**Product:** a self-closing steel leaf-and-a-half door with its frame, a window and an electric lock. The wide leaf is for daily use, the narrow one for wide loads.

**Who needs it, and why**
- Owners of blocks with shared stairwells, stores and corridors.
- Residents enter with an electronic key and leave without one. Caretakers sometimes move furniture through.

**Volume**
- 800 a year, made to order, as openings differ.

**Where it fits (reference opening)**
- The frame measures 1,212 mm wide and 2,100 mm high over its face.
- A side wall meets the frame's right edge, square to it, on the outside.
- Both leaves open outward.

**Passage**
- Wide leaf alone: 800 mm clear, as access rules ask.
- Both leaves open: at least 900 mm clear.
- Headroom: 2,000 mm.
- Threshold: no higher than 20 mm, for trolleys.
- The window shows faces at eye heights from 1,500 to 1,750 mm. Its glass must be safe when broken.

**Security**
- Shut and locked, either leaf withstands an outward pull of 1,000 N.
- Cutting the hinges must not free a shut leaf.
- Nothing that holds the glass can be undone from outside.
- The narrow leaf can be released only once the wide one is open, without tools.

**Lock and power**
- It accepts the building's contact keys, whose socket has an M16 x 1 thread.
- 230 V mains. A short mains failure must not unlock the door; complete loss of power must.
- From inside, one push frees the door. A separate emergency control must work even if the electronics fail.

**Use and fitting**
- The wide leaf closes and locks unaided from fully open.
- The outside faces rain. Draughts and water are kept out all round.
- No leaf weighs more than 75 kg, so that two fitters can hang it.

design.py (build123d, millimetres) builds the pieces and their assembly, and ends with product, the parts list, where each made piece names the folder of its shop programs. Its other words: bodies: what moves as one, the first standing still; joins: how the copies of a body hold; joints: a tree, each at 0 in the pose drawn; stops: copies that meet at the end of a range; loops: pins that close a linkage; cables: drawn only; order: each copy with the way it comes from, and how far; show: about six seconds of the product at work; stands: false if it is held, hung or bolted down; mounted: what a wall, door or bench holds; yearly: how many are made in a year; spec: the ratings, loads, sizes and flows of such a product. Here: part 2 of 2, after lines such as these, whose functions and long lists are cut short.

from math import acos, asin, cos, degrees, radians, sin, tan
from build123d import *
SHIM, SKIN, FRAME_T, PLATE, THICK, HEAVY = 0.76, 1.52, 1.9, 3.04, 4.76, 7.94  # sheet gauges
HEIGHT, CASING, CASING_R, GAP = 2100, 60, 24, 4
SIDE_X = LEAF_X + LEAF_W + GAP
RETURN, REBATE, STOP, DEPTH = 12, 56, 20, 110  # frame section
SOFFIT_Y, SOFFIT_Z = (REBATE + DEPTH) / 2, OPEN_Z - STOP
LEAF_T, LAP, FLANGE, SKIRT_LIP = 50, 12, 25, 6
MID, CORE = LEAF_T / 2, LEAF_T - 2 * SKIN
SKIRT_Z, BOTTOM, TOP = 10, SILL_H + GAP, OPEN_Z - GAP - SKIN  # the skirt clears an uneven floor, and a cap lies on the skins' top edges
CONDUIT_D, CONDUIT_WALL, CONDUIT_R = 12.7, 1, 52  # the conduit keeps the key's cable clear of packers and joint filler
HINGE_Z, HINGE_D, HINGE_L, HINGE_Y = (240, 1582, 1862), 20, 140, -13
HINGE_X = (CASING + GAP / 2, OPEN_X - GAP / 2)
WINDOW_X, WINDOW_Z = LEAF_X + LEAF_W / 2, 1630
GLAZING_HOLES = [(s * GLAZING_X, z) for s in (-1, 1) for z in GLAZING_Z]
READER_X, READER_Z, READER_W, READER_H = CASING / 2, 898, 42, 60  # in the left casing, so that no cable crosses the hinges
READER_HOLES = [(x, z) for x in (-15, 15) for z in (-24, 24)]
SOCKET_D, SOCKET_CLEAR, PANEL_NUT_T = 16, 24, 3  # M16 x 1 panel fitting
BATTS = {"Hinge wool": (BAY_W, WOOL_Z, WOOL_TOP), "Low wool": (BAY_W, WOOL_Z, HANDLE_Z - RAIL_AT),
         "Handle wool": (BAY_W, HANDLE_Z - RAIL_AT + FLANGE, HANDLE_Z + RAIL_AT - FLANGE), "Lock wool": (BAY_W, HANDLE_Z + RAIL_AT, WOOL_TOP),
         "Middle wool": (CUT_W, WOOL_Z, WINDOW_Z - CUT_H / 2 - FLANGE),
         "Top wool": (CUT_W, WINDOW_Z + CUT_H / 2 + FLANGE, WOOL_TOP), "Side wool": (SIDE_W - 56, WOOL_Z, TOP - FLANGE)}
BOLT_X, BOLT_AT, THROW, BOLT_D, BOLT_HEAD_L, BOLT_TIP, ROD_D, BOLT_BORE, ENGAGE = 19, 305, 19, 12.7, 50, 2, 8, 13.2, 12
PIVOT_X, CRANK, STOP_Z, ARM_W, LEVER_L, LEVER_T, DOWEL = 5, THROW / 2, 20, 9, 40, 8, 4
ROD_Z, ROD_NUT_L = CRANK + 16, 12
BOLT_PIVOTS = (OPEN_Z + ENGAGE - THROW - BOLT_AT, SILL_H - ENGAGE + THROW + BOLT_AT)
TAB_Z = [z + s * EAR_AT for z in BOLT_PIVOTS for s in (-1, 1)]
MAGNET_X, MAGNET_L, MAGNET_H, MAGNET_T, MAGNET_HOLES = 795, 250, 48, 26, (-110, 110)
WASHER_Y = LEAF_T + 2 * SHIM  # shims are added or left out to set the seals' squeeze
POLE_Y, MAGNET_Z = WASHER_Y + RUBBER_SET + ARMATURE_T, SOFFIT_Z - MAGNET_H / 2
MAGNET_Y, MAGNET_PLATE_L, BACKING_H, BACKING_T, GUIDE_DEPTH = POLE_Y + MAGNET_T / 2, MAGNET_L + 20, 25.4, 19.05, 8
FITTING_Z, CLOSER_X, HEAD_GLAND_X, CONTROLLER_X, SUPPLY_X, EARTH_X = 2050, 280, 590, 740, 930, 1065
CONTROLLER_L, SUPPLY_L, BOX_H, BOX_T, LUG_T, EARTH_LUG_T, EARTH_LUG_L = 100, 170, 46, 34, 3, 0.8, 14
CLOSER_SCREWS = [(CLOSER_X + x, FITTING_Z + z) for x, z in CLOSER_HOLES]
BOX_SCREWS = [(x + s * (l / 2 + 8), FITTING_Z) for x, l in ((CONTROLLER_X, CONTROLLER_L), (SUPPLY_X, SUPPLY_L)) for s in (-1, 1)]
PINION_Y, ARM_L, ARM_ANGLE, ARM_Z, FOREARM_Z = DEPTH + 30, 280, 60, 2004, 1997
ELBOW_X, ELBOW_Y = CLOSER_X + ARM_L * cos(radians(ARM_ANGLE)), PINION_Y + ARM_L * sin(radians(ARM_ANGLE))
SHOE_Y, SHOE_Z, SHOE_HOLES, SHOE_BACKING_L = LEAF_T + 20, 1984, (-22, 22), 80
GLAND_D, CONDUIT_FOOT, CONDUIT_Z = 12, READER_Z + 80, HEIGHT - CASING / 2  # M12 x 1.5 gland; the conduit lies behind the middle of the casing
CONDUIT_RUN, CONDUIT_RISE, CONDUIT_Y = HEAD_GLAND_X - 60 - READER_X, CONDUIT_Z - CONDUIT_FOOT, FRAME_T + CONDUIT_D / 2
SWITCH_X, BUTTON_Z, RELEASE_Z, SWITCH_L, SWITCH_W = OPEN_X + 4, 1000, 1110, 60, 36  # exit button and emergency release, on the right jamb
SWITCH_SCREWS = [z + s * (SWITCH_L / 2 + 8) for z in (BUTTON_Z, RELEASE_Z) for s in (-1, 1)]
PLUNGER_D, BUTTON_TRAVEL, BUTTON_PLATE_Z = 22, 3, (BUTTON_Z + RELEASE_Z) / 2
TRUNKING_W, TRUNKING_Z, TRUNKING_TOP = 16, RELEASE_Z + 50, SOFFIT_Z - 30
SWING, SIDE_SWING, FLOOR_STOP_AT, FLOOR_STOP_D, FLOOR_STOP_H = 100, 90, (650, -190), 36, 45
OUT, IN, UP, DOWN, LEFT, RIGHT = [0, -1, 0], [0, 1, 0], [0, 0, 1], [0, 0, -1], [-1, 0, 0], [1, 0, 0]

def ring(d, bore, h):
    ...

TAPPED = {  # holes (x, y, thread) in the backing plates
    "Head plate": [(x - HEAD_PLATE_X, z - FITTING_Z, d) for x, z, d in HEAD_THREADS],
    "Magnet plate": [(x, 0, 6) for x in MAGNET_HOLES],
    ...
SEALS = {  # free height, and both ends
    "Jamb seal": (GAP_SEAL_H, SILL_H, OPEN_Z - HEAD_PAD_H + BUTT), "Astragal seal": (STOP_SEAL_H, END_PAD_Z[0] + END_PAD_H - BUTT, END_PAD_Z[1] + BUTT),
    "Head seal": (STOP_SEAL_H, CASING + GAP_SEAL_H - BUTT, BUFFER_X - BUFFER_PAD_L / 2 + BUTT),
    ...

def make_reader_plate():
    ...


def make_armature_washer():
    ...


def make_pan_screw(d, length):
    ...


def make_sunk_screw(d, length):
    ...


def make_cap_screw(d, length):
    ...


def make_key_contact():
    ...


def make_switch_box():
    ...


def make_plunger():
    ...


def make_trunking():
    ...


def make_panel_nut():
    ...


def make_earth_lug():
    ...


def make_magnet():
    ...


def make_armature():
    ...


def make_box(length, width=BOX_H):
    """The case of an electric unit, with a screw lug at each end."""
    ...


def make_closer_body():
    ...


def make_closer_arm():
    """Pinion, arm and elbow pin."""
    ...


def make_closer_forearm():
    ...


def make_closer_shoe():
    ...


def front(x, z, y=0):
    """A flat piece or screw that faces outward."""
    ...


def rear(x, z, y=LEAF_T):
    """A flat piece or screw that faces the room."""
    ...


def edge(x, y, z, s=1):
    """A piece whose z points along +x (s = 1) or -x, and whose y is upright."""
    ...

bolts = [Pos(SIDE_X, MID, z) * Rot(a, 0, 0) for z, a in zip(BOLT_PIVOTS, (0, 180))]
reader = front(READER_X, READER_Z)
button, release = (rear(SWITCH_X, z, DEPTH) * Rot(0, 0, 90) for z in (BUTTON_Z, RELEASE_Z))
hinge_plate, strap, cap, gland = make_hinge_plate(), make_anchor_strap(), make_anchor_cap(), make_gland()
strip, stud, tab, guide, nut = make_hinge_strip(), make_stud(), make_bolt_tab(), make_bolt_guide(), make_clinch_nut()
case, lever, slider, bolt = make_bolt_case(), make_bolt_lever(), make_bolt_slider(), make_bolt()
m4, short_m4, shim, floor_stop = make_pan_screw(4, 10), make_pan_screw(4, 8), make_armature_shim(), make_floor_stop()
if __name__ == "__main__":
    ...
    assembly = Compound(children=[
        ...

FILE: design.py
        *[rear(WINDOW_X + x, WINDOW_Z + z, LEAF_T + PLATE) * short_m4 for x, z in GLAZING_HOLES],  # Glazing screw
        reader * make_reader_plate(),  # Reader plate
        *[reader * Pos(x, z, PLATE) * m4 for x, z in READER_HOLES],  # Reader screw
        reader * Pos(0, 0, PLATE) * make_key_contact(),  # Key contact
        reader * make_panel_nut(),  # Panel nut
        button * make_switch_box(),  # Exit button
        button * make_plunger(),  # Button plunger

        release * make_switch_box(),  # Emergency release
        release * make_plunger(),  # Release plunger
        *[rear(SWITCH_X, z, DEPTH + LUG_T) * m4 for z in SWITCH_SCREWS],  # Switch screw
        Pos(SWITCH_X, DEPTH + TRUNKING_W / 2, TRUNKING_Z) * make_trunking(),  # Trunking
        *[Pos(SIDE_X, 0, z) * tab for z in TAB_Z],  # Bolt tab
        *[Pos(SIDE_X + BOLT_X, MID, z) * guide for z in (TOP - SKIN - THICK, BOTTOM + SKIN)],  # Bolt guide
        *[at * case for at in bolts],  # Bolt case
        *[at * front(PIVOT_X, 0) * lever for at in bolts],  # Bolt lever
        *[at * slider for at in bolts],  # Bolt slider
        *[at * Pos(BOLT_X, 0, 0) * bolt for at in bolts],  # Bolt
        *[edge(SIDE_X, MID, z, -1) * make_sunk_screw(4, 8) for z in TAB_Z],  # Case screw
        Pos(MAGNET_X, MAGNET_Y, MAGNET_Z) * make_magnet(),  # Magnet
        *[Pos(MAGNET_X + x, MAGNET_Y, SOFFIT_Z - MAGNET_H + 8) * Rot(180, 0, 0) * make_cap_screw(6, 50) for x in MAGNET_HOLES],  # Magnet screw
        *[rear(MAGNET_X, MAGNET_Z, y) * shim for y in (LEAF_T, LEAF_T + SHIM)],  # Armature shim

        rear(MAGNET_X, MAGNET_Z, WASHER_Y) * make_armature_washer(),  # Armature washer
        rear(MAGNET_X, MAGNET_Z, POLE_Y) * make_armature(),  # Armature
        rear(MAGNET_X, MAGNET_Z, POLE_Y - 0.54) * make_sunk_screw(8, 30),  # Armature screw
        rear(CONTROLLER_X, FITTING_Z, DEPTH) * make_box(CONTROLLER_L),  # Controller
        rear(SUPPLY_X, FITTING_Z, DEPTH) * make_box(SUPPLY_L),  # Power supply
        *[rear(x, z, DEPTH + LUG_T) * m4 for x, z in BOX_SCREWS],  # Box screw
        rear(EARTH_X, FITTING_Z, DEPTH) * make_earth_lug(),  # Earth lug
        rear(EARTH_X, FITTING_Z, DEPTH + EARTH_LUG_T) * ring(8, 4.3, 0.5),  # Earth washer
        rear(EARTH_X, FITTING_Z, DEPTH + EARTH_LUG_T + 0.5) * short_m4,  # Earth screw

        rear(HEAD_GLAND_X, FITTING_Z, DEPTH) * gland,  # Gland
        rear(CLOSER_X, FITTING_Z, DEPTH) * make_closer_body(),  # Closer body
        Pos(CLOSER_X, PINION_Y, ARM_Z) * Rot(0, 0, ARM_ANGLE) * make_closer_arm(),  # Closer arm
        Pos(ELBOW_X, SHOE_Y, FOREARM_Z) * make_closer_forearm(),  # Closer forearm
        rear(ELBOW_X, SHOE_Z) * make_closer_shoe(),  # Closer shoe
        *[rear(x, z, DEPTH + 6) * make_pan_screw(5, 14) for x, z in CLOSER_SCREWS],  # Closer screw
        *[rear(ELBOW_X + x, SHOE_Z, LEAF_T + 4) * make_pan_screw(5, 12) for x in SHOE_HOLES],  # Shoe screw
        *[Pos(x, HINGE_Y, 0) * Rot(0, 0, a) * Pos(at, -HINGE_Y - FLOOR_STOP_D / 2, 0) * floor_stop
          for x, a, at in zip(HINGE_X, (-SWING, SIDE_SWING), FLOOR_STOP_AT)],  # Floor stop
    ])


# The product
def each(name, *numbers):
    return [f"{name}-{n}" for n in numbers or (1,)]


def span(name, first, last):
    return each(name, *range(first, last + 1))


def put(copies, way=None, travel=100):
    return {"put": copies, **({"from": way, "travel": travel} if way else {})}


def group(name, *steps):
    return {"group": name, "steps": list(steps)}


def joined(kind, copies, *others):
    return [[a, b, kind] for a in copies for b in others]


def made(material, finish, *names):
    return {n: {"folder": n.lower().replace(" ", "_"), "material": material, "finish": finish} for n in names}


def bought(what, finish, material, *names, **more):
    return {n: {"bought": what, "finish": finish, "material": material, **more} for n in names}


def thread(male, d, pitch, start, end):
    return [{"male": male, "d": d, "pitch": pitch, "from": start, "to": end}]


PAINT, S235, DC01, GALVANISED = "#d2d4d3 paint", "mild steel S235", "steel DC01", "galvanised steel DX51D"
MAGNET_PULL = 2700
PITCH = {4: 0.7, 5: 0.8, 6: 1, 8: 1.25, GLAND_D: 1.5}
WOOL = ["Hinge wool-1", "Low wool-1", "Handle wool-1", "Lock wool-1", "Middle wool-1", "Top wool-1"]
BUTTON = "exit button in a surface box with cable grips, 1 NO + 1 NC, 12 V 2 A"
RELEASE = "emergency door release in a surface box with cable grips, latching, reset by key, 1 NC, 12 V 2 A"
CLOSER = ["Closer body-1", "Closer arm-1", "Closer forearm-1", "Closer shoe-1"]

pieces = {
    **made(S235, PAINT, "Left jamb", "Right jamb", "Head"),
    **made(GALVANISED, PAINT, "Sill", "Front skin", "Rear skin", "Side front skin", "Side rear skin", "End channel", "Side channel", "Top cap", "Side cap"),
    **made(GALVANISED, "zinc steel", "Stiffener", "Trimmer", "Handle backing"),
    **made(DC01, PAINT, "Astragal", "Outer surround"),
    **made(S235, PAINT, "Hinge plate", "Anchor strap", "Head rib", "Head plate", "Magnet plate", "Button plate", "Conduit", "Stud", "Handle pad",
           "Inner surround", "Reader backing"),
    # What is shut inside a leaf gets a zinc-rich primer, with its welds, before the wool goes in
    **made(S235, "grey paint", "Hinge strip", "Top rib", "Armature backing", "Shoe backing", "Bolt tab", "Bolt guide"),
    **made(S235, "#e4e5e8 paint", "Long bead", "Short bead"),  # beads and handles get their shade in a second, masked pass
    **made(S235, "#aab0b1 paint", "Handle"),
    **made(S235, "black paint", "Reader plate"),
    **made(DC01, "zinc steel", "Armature shim"),
    **made("rubber EPDM", "black rubber", "Setting block", "Armature washer"),
    **made("foam", "black rubber", *SEALS, "Gasket"),  # closed-cell EPDM sponge with an adhesive back, the seals with a slip skin; drawn unsqueezed
    **{n: {"bought": "rock wool slab 50 mm, 50 kg/m3, cut to size", "finish": "#b7a56a felt", "material": "rock wool", "grams": round(w * (top - foot) / 400)}
       for n, (w, foot, top) in BATTS.items()},  # drawn as the skins press it
    **bought("laminated glass 296 x 396 x 6.4", "clear", "glass", "Pane"),
    **bought("weld-on hinge 20 x 140, lower half with hardened pin", PAINT, S235, "Hinge pintle"),
    **bought("weld-on hinge 20 x 140, upper half with flush grease nipple", PAINT, S235, "Hinge socket"),
    **bought("sealed thrust bearing of the weld-on hinge", "blackened steel", "bearing steel 100Cr6", "Bearing lower ring", "Bearing upper ring"),
    **bought("lever flush bolt for steel doors, ANSI A156.16, with detent spring", "zinc steel", "steel", "Bolt case", "Bolt lever", "Bolt slider"),
    **bought("12 in rod M8 with 1/2 in head, of the flush bolt", "zinc steel", "steel", "Bolt", threads=thread(True, ROD_D, 1.25, [0, 0, ROD_Z], [0, 0, ROD_Z + 20])),
    **bought("floor door stop 36 x 45, rubber on a steel core, with its M10 floor anchor", "black rubber", "rubber EPDM", "Floor stop"),
    **bought("blanking plug 20 mm", "#d2d4d3 plastic", "LDPE", "Anchor cap"),
    **bought("overhead door closer EN 4 with backcheck", "aluminium", "steel", *[c[:-2] for c in CLOSER]),
    **bought("electromagnetic lock 12 V 0.5 A 2.7 kN with surge suppressor", "aluminium", "steel", "Magnet", grams=1900),
    **bought("armature plate 180 x 38 x 12 with guide pins", "zinc steel", "steel", "Armature"),
    **bought("access controller 12 V 1 W, 5 s release, with fire alarm input", "light grey plastic", "ABS V0", "Controller", grams=90),
    **bought("power supply 230 V to 12 V 2 A with 3-pole mains terminal, fuse, cord grip and protected standby battery", "light grey plastic", "ABS V0",
             "Power supply", grams=450),
    **bought("contact key reader M16 x 1", "blackened steel", "stainless steel 304", "Key contact", threads=thread(True, SOCKET_D, 1, [0, 0, 0], [0, 0, -16])),
    **bought(BUTTON, "stainless steel", "stainless steel 304", "Exit button", "Button plunger"),
    **bought(RELEASE, "green plastic", "ABS V0", "Emergency release", "Release plunger"),
    **bought("self-adhesive mini trunking 16 x 16, cut to length", "white plastic", "PVC", "Trunking"),
    **bought("panel nut M16 x 1", "stainless steel", "stainless steel 304", "Panel nut", threads=thread(False, SOCKET_D, 1, [0, 0, 0], [0, 0, -PANEL_NUT_T])),
    **bought("ring terminal M4 for 1.5 mm2", "zinc steel", "copper", "Earth lug"),  # tinned, and seated on a spot that is masked from the paint
    **bought("toothed lock washer DIN 6797 M4", "zinc steel", "spring steel", "Earth washer"),
    **{n: {"bought": what} for n, what in {
        "Reader screw": "ISO7045 M4x10", "Switch screw": "ISO7045 M4x10",
        "Glazing screw": "ISO7045 M4x8", "Box screw": "ISO7045 M4x10", "Closer screw": "ISO7045 M5x14", "Shoe screw": "ISO7045 M5x12",
        "Case screw": "ISO10642 M4x8", "Armature screw": "ISO10642 M8x30", "Magnet screw": "ISO4762 M6x50", "Earth screw": "ISO7045 M4x8",
        "Buffer": "FOOT 10x6", "Clinch nut": "CLINCH M4", "Gland": "GLAND M12"}.items()},
    **made("foam", "black rubber", "Corner pad", "Astragal pad", "Astragal wedge", "Head pad", "Buffer pad"),  # soft closed-cell EPDM strip with a slip skin; drawn unsqueezed, but for the buffer's pad
}
for name, holes in TAPPED.items():
    depth = THICK if name in ("Button plate", "Reader backing") else HEAVY
    pieces[name]["threads"] = [t for x, y, d in holes for t in thread(False, d, PITCH[d], [x, y, 0], [x, y, depth])]
pieces["Armature backing"]["threads"] = thread(False, 8, 1.25, [0, 0, 0], [0, 0, -BACKING_T])
pieces["Exit button"]["grams"] = 150
pieces["Closer body"] |= {"material": "aluminium A380", "grams": 1200}
pieces["Bolt slider"]["threads"] = thread(False, ROD_D, 1.25, [BOLT_X, 0, ROD_Z], [BOLT_X, 0, ROD_Z + ROD_NUT_L])

bodies = {
    "frame": ["Left jamb-1"],
    "leaf": ["Front skin-1", "Rear skin-1", "Top cap-1", "Hinge strip-1", "Armature backing-1", "Shoe backing-1",
             "Outer surround-1", "Inner surround-1", "Pane-1", "Sill seal-1",
             "Armature-1", "Armature washer-1", "Armature screw-1", "Closer shoe-1", *WOOL, *span("Hinge socket", 1, 3), *span("Bearing upper ring", 1, 3),
             *[c for n in ("End channel", "Stiffener", "Trimmer", "Stud", "Handle", "Handle backing", "Gasket", "Setting block", "Shoe screw", "Armature shim",
                           "Corner pad") for c in span(n, 1, 2)],
             *[c for n in ("Handle pad", "Long bead", "Short bead", "Top rib") for c in span(n, 1, 4)],
             *span("Clinch nut", 1, 6), *span("Glazing screw", 1, 6)],
    "side leaf": ["Side front skin-1", "Side rear skin-1", "Side cap-1", "Hinge strip-2", "Side wool-1", "Astragal-1", "Astragal seal-1", "Side sill seal-1",
                  *span("Hinge socket", 4, 6), *span("Bearing upper ring", 4, 6), *span("Stud", 3, 4), *span("Bolt tab", 1, 4), *span("Case screw", 1, 4),
                  *span("Corner pad", 3, 4), *[c for n in ("Side channel", "Bolt guide", "Bolt case", "Astragal pad", "Astragal wedge") for c in span(n, 1, 2)]],
    "closer arm": ["Closer arm-1"], "closer forearm": ["Closer forearm-1"], "button": ["Button plunger-1"], "release": ["Release plunger-1"],
}
joints = [
    # The closer is set to 26 N m, 1.8 times what seals, pads and hinges take, and the magnet holds the leaf; a key on the contact frees it as the button does
    {"name": "door", "type": "hinge", "on": "frame", "moves": "leaf", "at": [HINGE_X[0], HINGE_Y, HINGE_Z[0]], "axis": DOWN, "range": [0, SWING],
     "after": {"button": BUTTON_TRAVEL}, "holds_by": "hand"},
    {"name": "side", "type": "hinge", "on": "frame", "moves": "side leaf", "at": [HINGE_X[1], HINGE_Y, HINGE_Z[0]], "axis": UP, "range": [0, SIDE_SWING],
     "after": {"door": 90, "top lever": 180, "bottom lever": 180}, "holds_by": "hand"},
    {"name": "pinion", "type": "hinge", "on": "frame", "moves": "closer arm", "at": [CLOSER_X, PINION_Y, ARM_Z], "axis": DOWN},
    {"name": "elbow", "type": "hinge", "on": "closer arm", "moves": "closer forearm", "at": [ELBOW_X, ELBOW_Y, FOREARM_Z], "axis": UP},
    {"name": "button", "type": "slide", "on": "frame", "moves": "button", "at": [SWITCH_X, DEPTH + BOX_T, BUTTON_Z], "axis": OUT, "range": [0, BUTTON_TRAVEL]},
    {"name": "release", "type": "slide", "on": "frame", "moves": "release", "at": [SWITCH_X, DEPTH + BOX_T, RELEASE_Z], "axis": OUT, "range": [0, BUTTON_TRAVEL],
     "holds_by": ["Emergency release-1", "Release plunger-1"]},
]
loops = [{"between": ["closer forearm", "leaf"], "at": [ELBOW_X, SHOE_Y, FOREARM_Z], "axis": UP}]
stops = [{"joint": joint, "at": at, "between": pair} for joint, at, *pair in (
    ("door", 0, "Armature-1", "Magnet-1"), ("door", SWING, "Front skin-1", "Floor stop-1"),
    ("side", 0, "Side rear skin-1", "Buffer-1"), ("side", SIDE_SWING, "Side front skin-1", "Floor stop-2"))]

# Welds are MIG seams and stitches, spot welds where both electrodes reach, and plug welds through the rear skin;
# cut edges are deburred and the zinc is ground off the seams first. Over each corner pad a stitch fills the groove between bottom channel and rear skin
joins = [
    *joined("weld", ["Head-1", "Sill-1"], "Left jamb-1", "Right jamb-1"), *joined("weld", ["Button plate-1"], "Right jamb-1"),
    *joined("weld", ["Reader backing-1", "Conduit-1"], "Left jamb-1"),
    *joined("weld", ["Head plate-1", "Magnet plate-1", "Conduit-1", *span("Anchor strap", 9, 10)], "Head-1"),
    *joined("weld", span("Head rib", 1, 4), "Head-1", "Head plate-1"), *joined("snap", span("Anchor cap", 9, 10), "Head-1"),
    *joined("weld", span("End channel", 1, 2) + span("Handle backing", 1, 2) + ["Top cap-1"], "Front skin-1", "Rear skin-1"),
    *joined("weld", span("Side channel", 1, 2) + ["Side cap-1"], "Side front skin-1", "Side rear skin-1"),
    *joined("weld", span("Trimmer", 1, 2), "Stiffener-1", "Stiffener-2"), *joined("weld", span("Handle backing", 1, 2), "Stiffener-2"),
    *joined("weld", ["Rear skin-1", "Stiffener-1", "Stiffener-2", "Handle pad-1", "Handle pad-2", "Outer surround-1"], "Front skin-1"),
    *joined("weld", ["Handle pad-3", "Handle pad-4"], "Rear skin-1"),
    *joined("weld", span("Top rib", 1, 4), "End channel-1", "Front skin-1"),
    *joined("weld", span("Top rib", 1, 2), "Shoe backing-1"), *joined("weld", span("Top rib", 3, 4), "Armature backing-1"),
    *joined("weld", ["Side rear skin-1", *span("Bolt tab", 1, 4)], "Side front skin-1"), *joined("weld", ["Astragal-1"], "Side rear skin-1"),
    # Adhesive that cures in the paint oven
    *joined("glue", span("Stiffener", 1, 2) + span("Trimmer", 1, 2), "Rear skin-1"),
    *joined("glue", WOOL, "Front skin-1"), *joined("glue", ["Side wool-1"], "Side front skin-1"),
    # Adhesive backs; the outer gasket sticks on both faces
    *joined("glue", ["Head seal-1", "Side head seal-1", "Buffer-1", "Buffer pad-1"], "Head-1"),
    *joined("glue", ["Astragal seal-1", *span("Astragal pad", 1, 2)], "Astragal-1"),
    *joined("glue", ["Sill seal-1", *span("Corner pad", 1, 2)], "End channel-2"), *joined("glue", ["Side sill seal-1", *span("Corner pad", 3, 4)], "Side channel-2"),
    *joined("glue", span("Astragal wedge", 1, 2), "Astragal-1", "Side rear skin-1"), *joined("glue", ["Trunking-1"], "Right jamb-1"),
    *joined("glue", ["Gasket-1"], "Pane-1", *span("Long bead", 1, 2), *span("Short bead", 1, 2)),
    *joined("glue", ["Gasket-2"], "Pane-1"), *joined("glue", span("Setting block", 1, 2), "Trimmer-1"),
    # Thread locker, on every screw and nut that swings with a leaf or carries a changing load
    *joined("glue", ["Armature screw-1"], "Armature backing-1"), *joined("glue", span("Magnet screw", 1, 2), "Magnet plate-1"),
    *joined("glue", span("Closer screw", 1, 4), "Head plate-1"), *joined("glue", span("Shoe screw", 1, 2), "Shoe backing-1"),
    *joined("glue", span("Reader screw", 1, 4), "Reader backing-1"), *joined("glue", ["Panel nut-1"], "Key contact-1"),
    *[[f"{male}-{n}", f"{female}-{n}", "glue"] for male, female, count in (("Bolt", "Bolt slider", 2), ("Case screw", "Bolt tab", 4), ("Glazing screw", "Clinch nut", 6))
      for n in range(1, count + 1)],
]

order = []
SIDES = (("Left jamb-1", "Front skin-1", "Outer surround-1", OUT, IN), ("Right jamb-1", "Side front skin-1", "Inner surround-1", IN, OUT))
for n, (post, skin, flange, face, back) in enumerate(SIDES, 1):
    two, three, four = (range(k * n - k + 1, k * n + 1) for k in (2, 3, 4))
    beads = each("Long bead", *two) + each("Short bead", *two)
    joins += joined("weld", each("Hinge plate", *three) + each("Anchor strap", *four) + each("Hinge pintle", *three), post)
    joins += joined("snap", each("Anchor cap", *four), post) + joined("glue", each("Jamb seal", n) + each("Head pad", n), post)
    joins += joined("weld", each("Hinge strip", n) + each("Hinge socket", *three), skin)
    joins += joined("weld", each("Stud", *two), f"Hinge strip-{n}") + joined("weld", each("Handle pad", *two), f"Handle-{n}")
    joins += joined("weld", beads, flange) + joined("weld", beads[:2], *beads[2:]) + joined("weld", each("Head rib", *two), f"Anchor strap-{n + 8}")
    joins += joined("weld", each("Bolt guide", n), f"Side channel-{n}") + joined("press", each("Clinch nut", *three), f"Stiffener-{n}")
    order += [
        group(f"jamb {n}", put([post]), put(each("Hinge plate", *three), UP, HEIGHT), put(each("Anchor strap", *four[:2]), UP, HEIGHT),
              put([("Reader backing-1", "Button plate-1")[n - 1]], UP, HEIGHT), put(each("Anchor strap", *four[2:]), UP, HEIGHT)),
        group(f"head anchor {n}", put(each("Anchor strap", n + 8)), put(each("Head rib", *two), DOWN)),
        group(f"rim {n}", put([flange]), *[put([b], face) for b in beads]),
        group(f"handle {n}", put(each("Handle", n)), put(each("Handle pad", *two), back)),
        group(f"stiffener {n}", put(each("Stiffener", n)), put(each("Clinch nut", *three), OUT, 10)),
        group(f"side channel {n}", put(each("Side channel", n)), put(each("Bolt guide", n), (DOWN, UP)[n - 1])),
    ]

# The hinges are welded on whole, along a straight-edge, while the finished leaves lie shimmed in the finished frame, so that their pins line up
# and all bearings carry; the leaves are then lifted off for coating. Each half is listed here with its own weldment
order += [
    group("head", put(["Head-1"]), put(["Head plate-1"], UP), put(["@head anchor 1"], RIGHT, 600), put(["@head anchor 2"], RIGHT, 300),
          put(["Magnet plate-1"], UP), put(["Conduit-1"], LEFT, CONDUIT_RUN)),
    group("reader", put(["Reader plate-1"]), put(["Key contact-1"], OUT), put(["Panel nut-1"], IN)),
    put(["@jamb 1"]), put(["Sill-1"], RIGHT), put(["@jamb 2"], RIGHT), put(["@head"], UP), put(span("Hinge pintle", 1, 6), OUT),
    # Here the frame is powder coated and gets its reader, with the cable drawn through the conduit and out at the gland's hole.
    # It is then packed and anchored at each strap; the builder brings the anchors, packers and joint filler
    put(["@reader"], OUT), put(span("Reader screw", 1, 4), OUT),
    put(span("Head pad", 1, 2), OUT), put(["Head seal-1", "Side head seal-1"], OUT), put(["Buffer-1"], OUT), put(["Buffer pad-1"], OUT), put(span("Jamb seal", 1, 2), OUT),
    put(span("Anchor cap", 1, 4), RIGHT, 20), put(span("Anchor cap", 5, 8), LEFT, 20), put(span("Anchor cap", 9, 10), DOWN, 20),
    put(span("Bearing lower ring", 1, 6) + span("Bearing upper ring", 1, 6), UP, 50),
]

flush_bolts = []
for n, (end, s) in enumerate((("top", 1), ("bottom", -1)), 1):
    z, side = BOLT_PIVOTS[n - 1], [0, s, 0]
    unit = [f"Bolt case-{n}", f"Bolt lever-{n}", f"Bolt slider-{n}"]
    bodies |= {f"{end} lever": [f"Bolt lever-{n}"], f"{end} bolt": [f"Bolt slider-{n}", f"Bolt-{n}"]}
    joints += [
        {"name": f"{end} lever", "type": "hinge", "on": "side leaf", "moves": f"{end} lever", "at": [SIDE_X + PIVOT_X, MID, z], "axis": side, "range": [0, 180],
         "after": {"door": 90}, "holds_by": unit[:2]},
        {"name": f"{end} bolt", "type": "slide", "on": "side leaf", "moves": f"{end} bolt", "at": [SIDE_X + BOLT_X, MID, z], "axis": [0, 0, -s], "range": [0, THROW]},
    ]
    loops.append({"type": "slot", "between": [f"{end} bolt", f"{end} lever"], "at": [SIDE_X + PIVOT_X, MID, z + s * CRANK], "axis": side, "along": RIGHT})
    stops += [{"joint": f"{end} lever", "at": at, "between": unit[:2]} for at in (0, 180)]
    flush_bolts += [put(unit, LEFT), put([f"Bolt-{n}"], [0, 0, s], BOLT_AT + THROW)]


def hang(name, x, angle):
    """A leaf is lowered on its pins while it stands open, with its bolts drawn."""
    return {"put": [name], "turn": {"at": [x, HINGE_Y, 0], "axis": UP, "angle": angle}, "path": [[0, 0, 50], [0, -100, 0]]}

# Each leaf is powder coated after its last weld, before glass, seals and fittings go on
order += [
    group("side leaf", put(["Side front skin-1"]), put(["Hinge strip-2"], IN), put(span("Stud", 3, 4), RIGHT), put(span("Bolt tab", 1, 4), IN),
          put(["@side channel 1"], IN), put(["@side channel 2"], IN), put(["Side wool-1"], IN), put(["Side rear skin-1"], IN), put(["Side cap-1"], UP),
          put(["Astragal-1"], IN), put(span("Hinge socket", 4, 6), OUT), *flush_bolts, put(span("Case screw", 1, 4), LEFT),
          put(["Astragal wedge-1"], DOWN), put(["Astragal wedge-2"], UP), put(span("Astragal pad", 1, 2), LEFT), put(["Astragal seal-1"], OUT),
          put(span("Corner pad", 3, 4), DOWN), put(["Side sill seal-1"], DOWN)),
    hang("@side leaf", HINGE_X[1], 90),
    group("top channel", put(["End channel-1"]), put(span("Top rib", 1, 4), DOWN), put(["Armature backing-1", "Shoe backing-1"], IN)),
    group("skeleton", put(["@stiffener 1"]), put(span("Trimmer", 1, 2), RIGHT), put(["@stiffener 2"], RIGHT),
          put(span("Handle backing", 1, 2), RIGHT)),
    group("rear skin", put(["Rear skin-1"]), put(["@handle 2"], IN)),
    group("glass", put(["Pane-1"]), put(["Gasket-1"], OUT), put(["Gasket-2"], IN)),
    group("leaf", put(["Front skin-1"]), put(["Hinge strip-1"], IN), put(span("Stud", 1, 2), LEFT),
          put(["@top channel"], IN), put(["End channel-2"], IN), put(["@skeleton"], IN), put(["@handle 1"], OUT), put(["@rim 1"], OUT),
          put(WOOL, IN), put(["@rear skin"], IN), put(["Top cap-1"], UP), put(span("Hinge socket", 1, 3), OUT),
          put(span("Setting block", 1, 2), IN), put(["@glass"], IN), put(["@rim 2"], IN), put(span("Glazing screw", 1, 6), IN),
          put(span("Corner pad", 1, 2), DOWN), put(["Sill seal-1"], DOWN),
          *[put([c], IN) for c in ("Armature shim-1", "Armature shim-2", "Armature washer-1", "Armature-1", "Armature screw-1")]),
    hang("@leaf", HINGE_X[0], -90),
    put(["Magnet-1"], IN), put(span("Magnet screw", 1, 2), DOWN), put(["Controller-1", "Power supply-1", "Gland-1", "Trunking-1"], IN),
    put(["Exit button-1", "Button plunger-1"], IN), put(["Emergency release-1", "Release plunger-1"], IN), put(span("Box screw", 1, 4) + span("Switch screw", 1, 4), IN),
    *[put([c], IN) for c in ("Earth lug-1", "Earth washer-1", "Earth screw-1")],
    put(CLOSER, IN, 200), put(span("Closer screw", 1, 4) + span("Shoe screw", 1, 2), IN, 30), put(span("Floor stop", 1, 2), UP),
]


def lead(d, colour, *through):
    return {"d": d, "finish": f"{colour} plastic", "through": [[body, list(at), way] for body, at, way in through]}


def laid(route, i):
    """The way of one core in a cable."""
    lay = Vector(0.8, -0.8, 0).rotate(Axis((0, 0, 0), (1, 1, 1)), 90 * i)
    return [(body, lay + at, way) for body, at, way in route]


# Only the key's pair can be reached from outside: cut or bridged, it frees nothing. It runs through the conduit in jamb and head, and crosses no hinge
BOX_Y, GLAND_OUT, KEY_Y = DEPTH + BOX_T / 2 + 8, 22, 16 - PLATE
KEY_ROUTE = [("frame", at, way) for at, way in (
    ((READER_X, CONDUIT_Y, CONDUIT_FOOT), UP), ((READER_X, CONDUIT_Y, CONDUIT_Z - CONDUIT_R), UP),
    ((READER_X + CONDUIT_R, CONDUIT_Y, CONDUIT_Z), RIGHT), ((READER_X + CONDUIT_RUN, CONDUIT_Y, CONDUIT_Z), RIGHT),
    ((HEAD_GLAND_X, DEPTH - FRAME_T - HEAVY, FITTING_Z), IN), ((HEAD_GLAND_X, DEPTH + GLAND_OUT, FITTING_Z), IN),
    ((CONTROLLER_X - CONTROLLER_L / 2, BOX_Y, FITTING_Z), RIGHT))]
cables = [lead(5, "grey", ("frame", (READER_X, KEY_Y, READER_Z), IN), *KEY_ROUTE)]
cables += [lead(1.5, colour, ("frame", (READER_X, KEY_Y, READER_Z + z), IN), *laid(KEY_ROUTE, i)) for i, colour, z in ((0, "white", -3), (2, "yellow", 3))]

# The exit cable stays in the room, and is clipped under the boxes, away from the mains. Blue: the button's make contact starts the timer.
# Red: the magnet's plus lead is looped through the break contacts of button and emergency release, so that either frees the door alone
EXIT_Y, UNDER_Z = DEPTH + 10, SOFFIT_Z + 2
BUTTON_TOP, RELEASE_FOOT, RELEASE_TOP = (("frame", (SWITCH_X, EXIT_Y, z + s * SWITCH_L / 2), UP) for z, s in ((BUTTON_Z, 1), (RELEASE_Z, -1), (RELEASE_Z, 1)))

EXIT_ROUTE = [RELEASE_TOP, ("frame", (SWITCH_X, EXIT_Y, TRUNKING_TOP), UP), ("frame", (SWITCH_X - 40, DEPTH + 2, UNDER_Z), LEFT),
              ("frame", (CONTROLLER_X + 70, DEPTH + 2, UNDER_Z), LEFT), ("frame", (CONTROLLER_X + 30, EXIT_Y, FITTING_Z - BOX_H / 2), UP)]
for route in ([BUTTON_TOP, RELEASE_FOOT], EXIT_ROUTE):  # the blue pair and one red core pass through the release's terminal block
    cables += [lead(6, "grey", *route), *[lead(1.5, colour, *laid(route, i)) for i, colour in enumerate(("blue", "red", "blue", "red"))]]
for k, colour in ((6, "red"), (-6, "black")):  # 12 V from the supply to the controller, and from its terminals to the magnet
    cables += [lead(2, colour, ("frame", (SUPPLY_X - SUPPLY_L / 2, BOX_Y, FITTING_Z + 2 * k), LEFT),
                    ("frame", (CONTROLLER_X + CONTROLLER_L / 2, BOX_Y, FITTING_Z + 2 * k), LEFT)),
               lead(2, colour, ("frame", (CONTROLLER_X + k, BOX_Y - 8, FITTING_Z - BOX_H / 2), DOWN), ("frame", (CONTROLLER_X + k, POLE_Y + MAGNET_T, MAGNET_Z), OUT))]

# The building's three-core cable comes out of the wall to the supply, whose earth terminal is bonded to a screw of its own in the head
MAINS_X = SUPPLY_X + SUPPLY_L / 2
cables += [lead(8, "white", ("frame", (MAINS_X, BOX_Y, FITTING_Z), RIGHT), ("frame", (EARTH_X + 35, DEPTH, HEIGHT - 10), OUT)),
           lead(3, "green", ("frame", (MAINS_X, BOX_Y - 12, FITTING_Z + 18), RIGHT), ("frame", (EARTH_X, DEPTH + 2, FITTING_Z + EARTH_LUG_L), DOWN))]

product = {
    "name": "Steel leaf-and-a-half door with electromagnetic lock", "yearly": 800,
    "pieces": pieces, "bodies": bodies, "joins": joins, "joints": joints, "loops": loops, "stops": stops, "order": order, "cables": cables,
    "stands": False, "mounted": span("Anchor strap", 1, 10) + span("Floor stop", 1, 2),
    "spec": {"size": [None, None, HEIGHT], "volts": 230, "watts": 9,  # the frame is WIDTH wide, and a floor stop stands beyond it
             "work": [{"drive": "top lever", "by": "finger", "out": "top bolt", "travel": THROW, "newtons": 20}],
             "loads": [{"on": "Handle-1", "newtons": 1000, "way": OUT}, {"on": "Armature-1", "newtons": MAGNET_PULL, "way": IN},
                       {"on": "Magnet-1", "newtons": MAGNET_PULL, "way": OUT}]},
    "show": [{"move": {"button": BUTTON_TRAVEL}, "seconds": 0.3}, {"move": {"door": 90, "button": 0}, "seconds": 1.4},
             {"move": {"top lever": 180, "bottom lever": 180}, "seconds": 0.6}, {"move": {"side": 90}, "seconds": 1}, {"move": {"side": 0}, "seconds": 0.9},
             {"move": {"top lever": 0, "bottom lever": 0}, "seconds": 0.5}, {"move": {"door": 0}, "seconds": 1.5}],
}
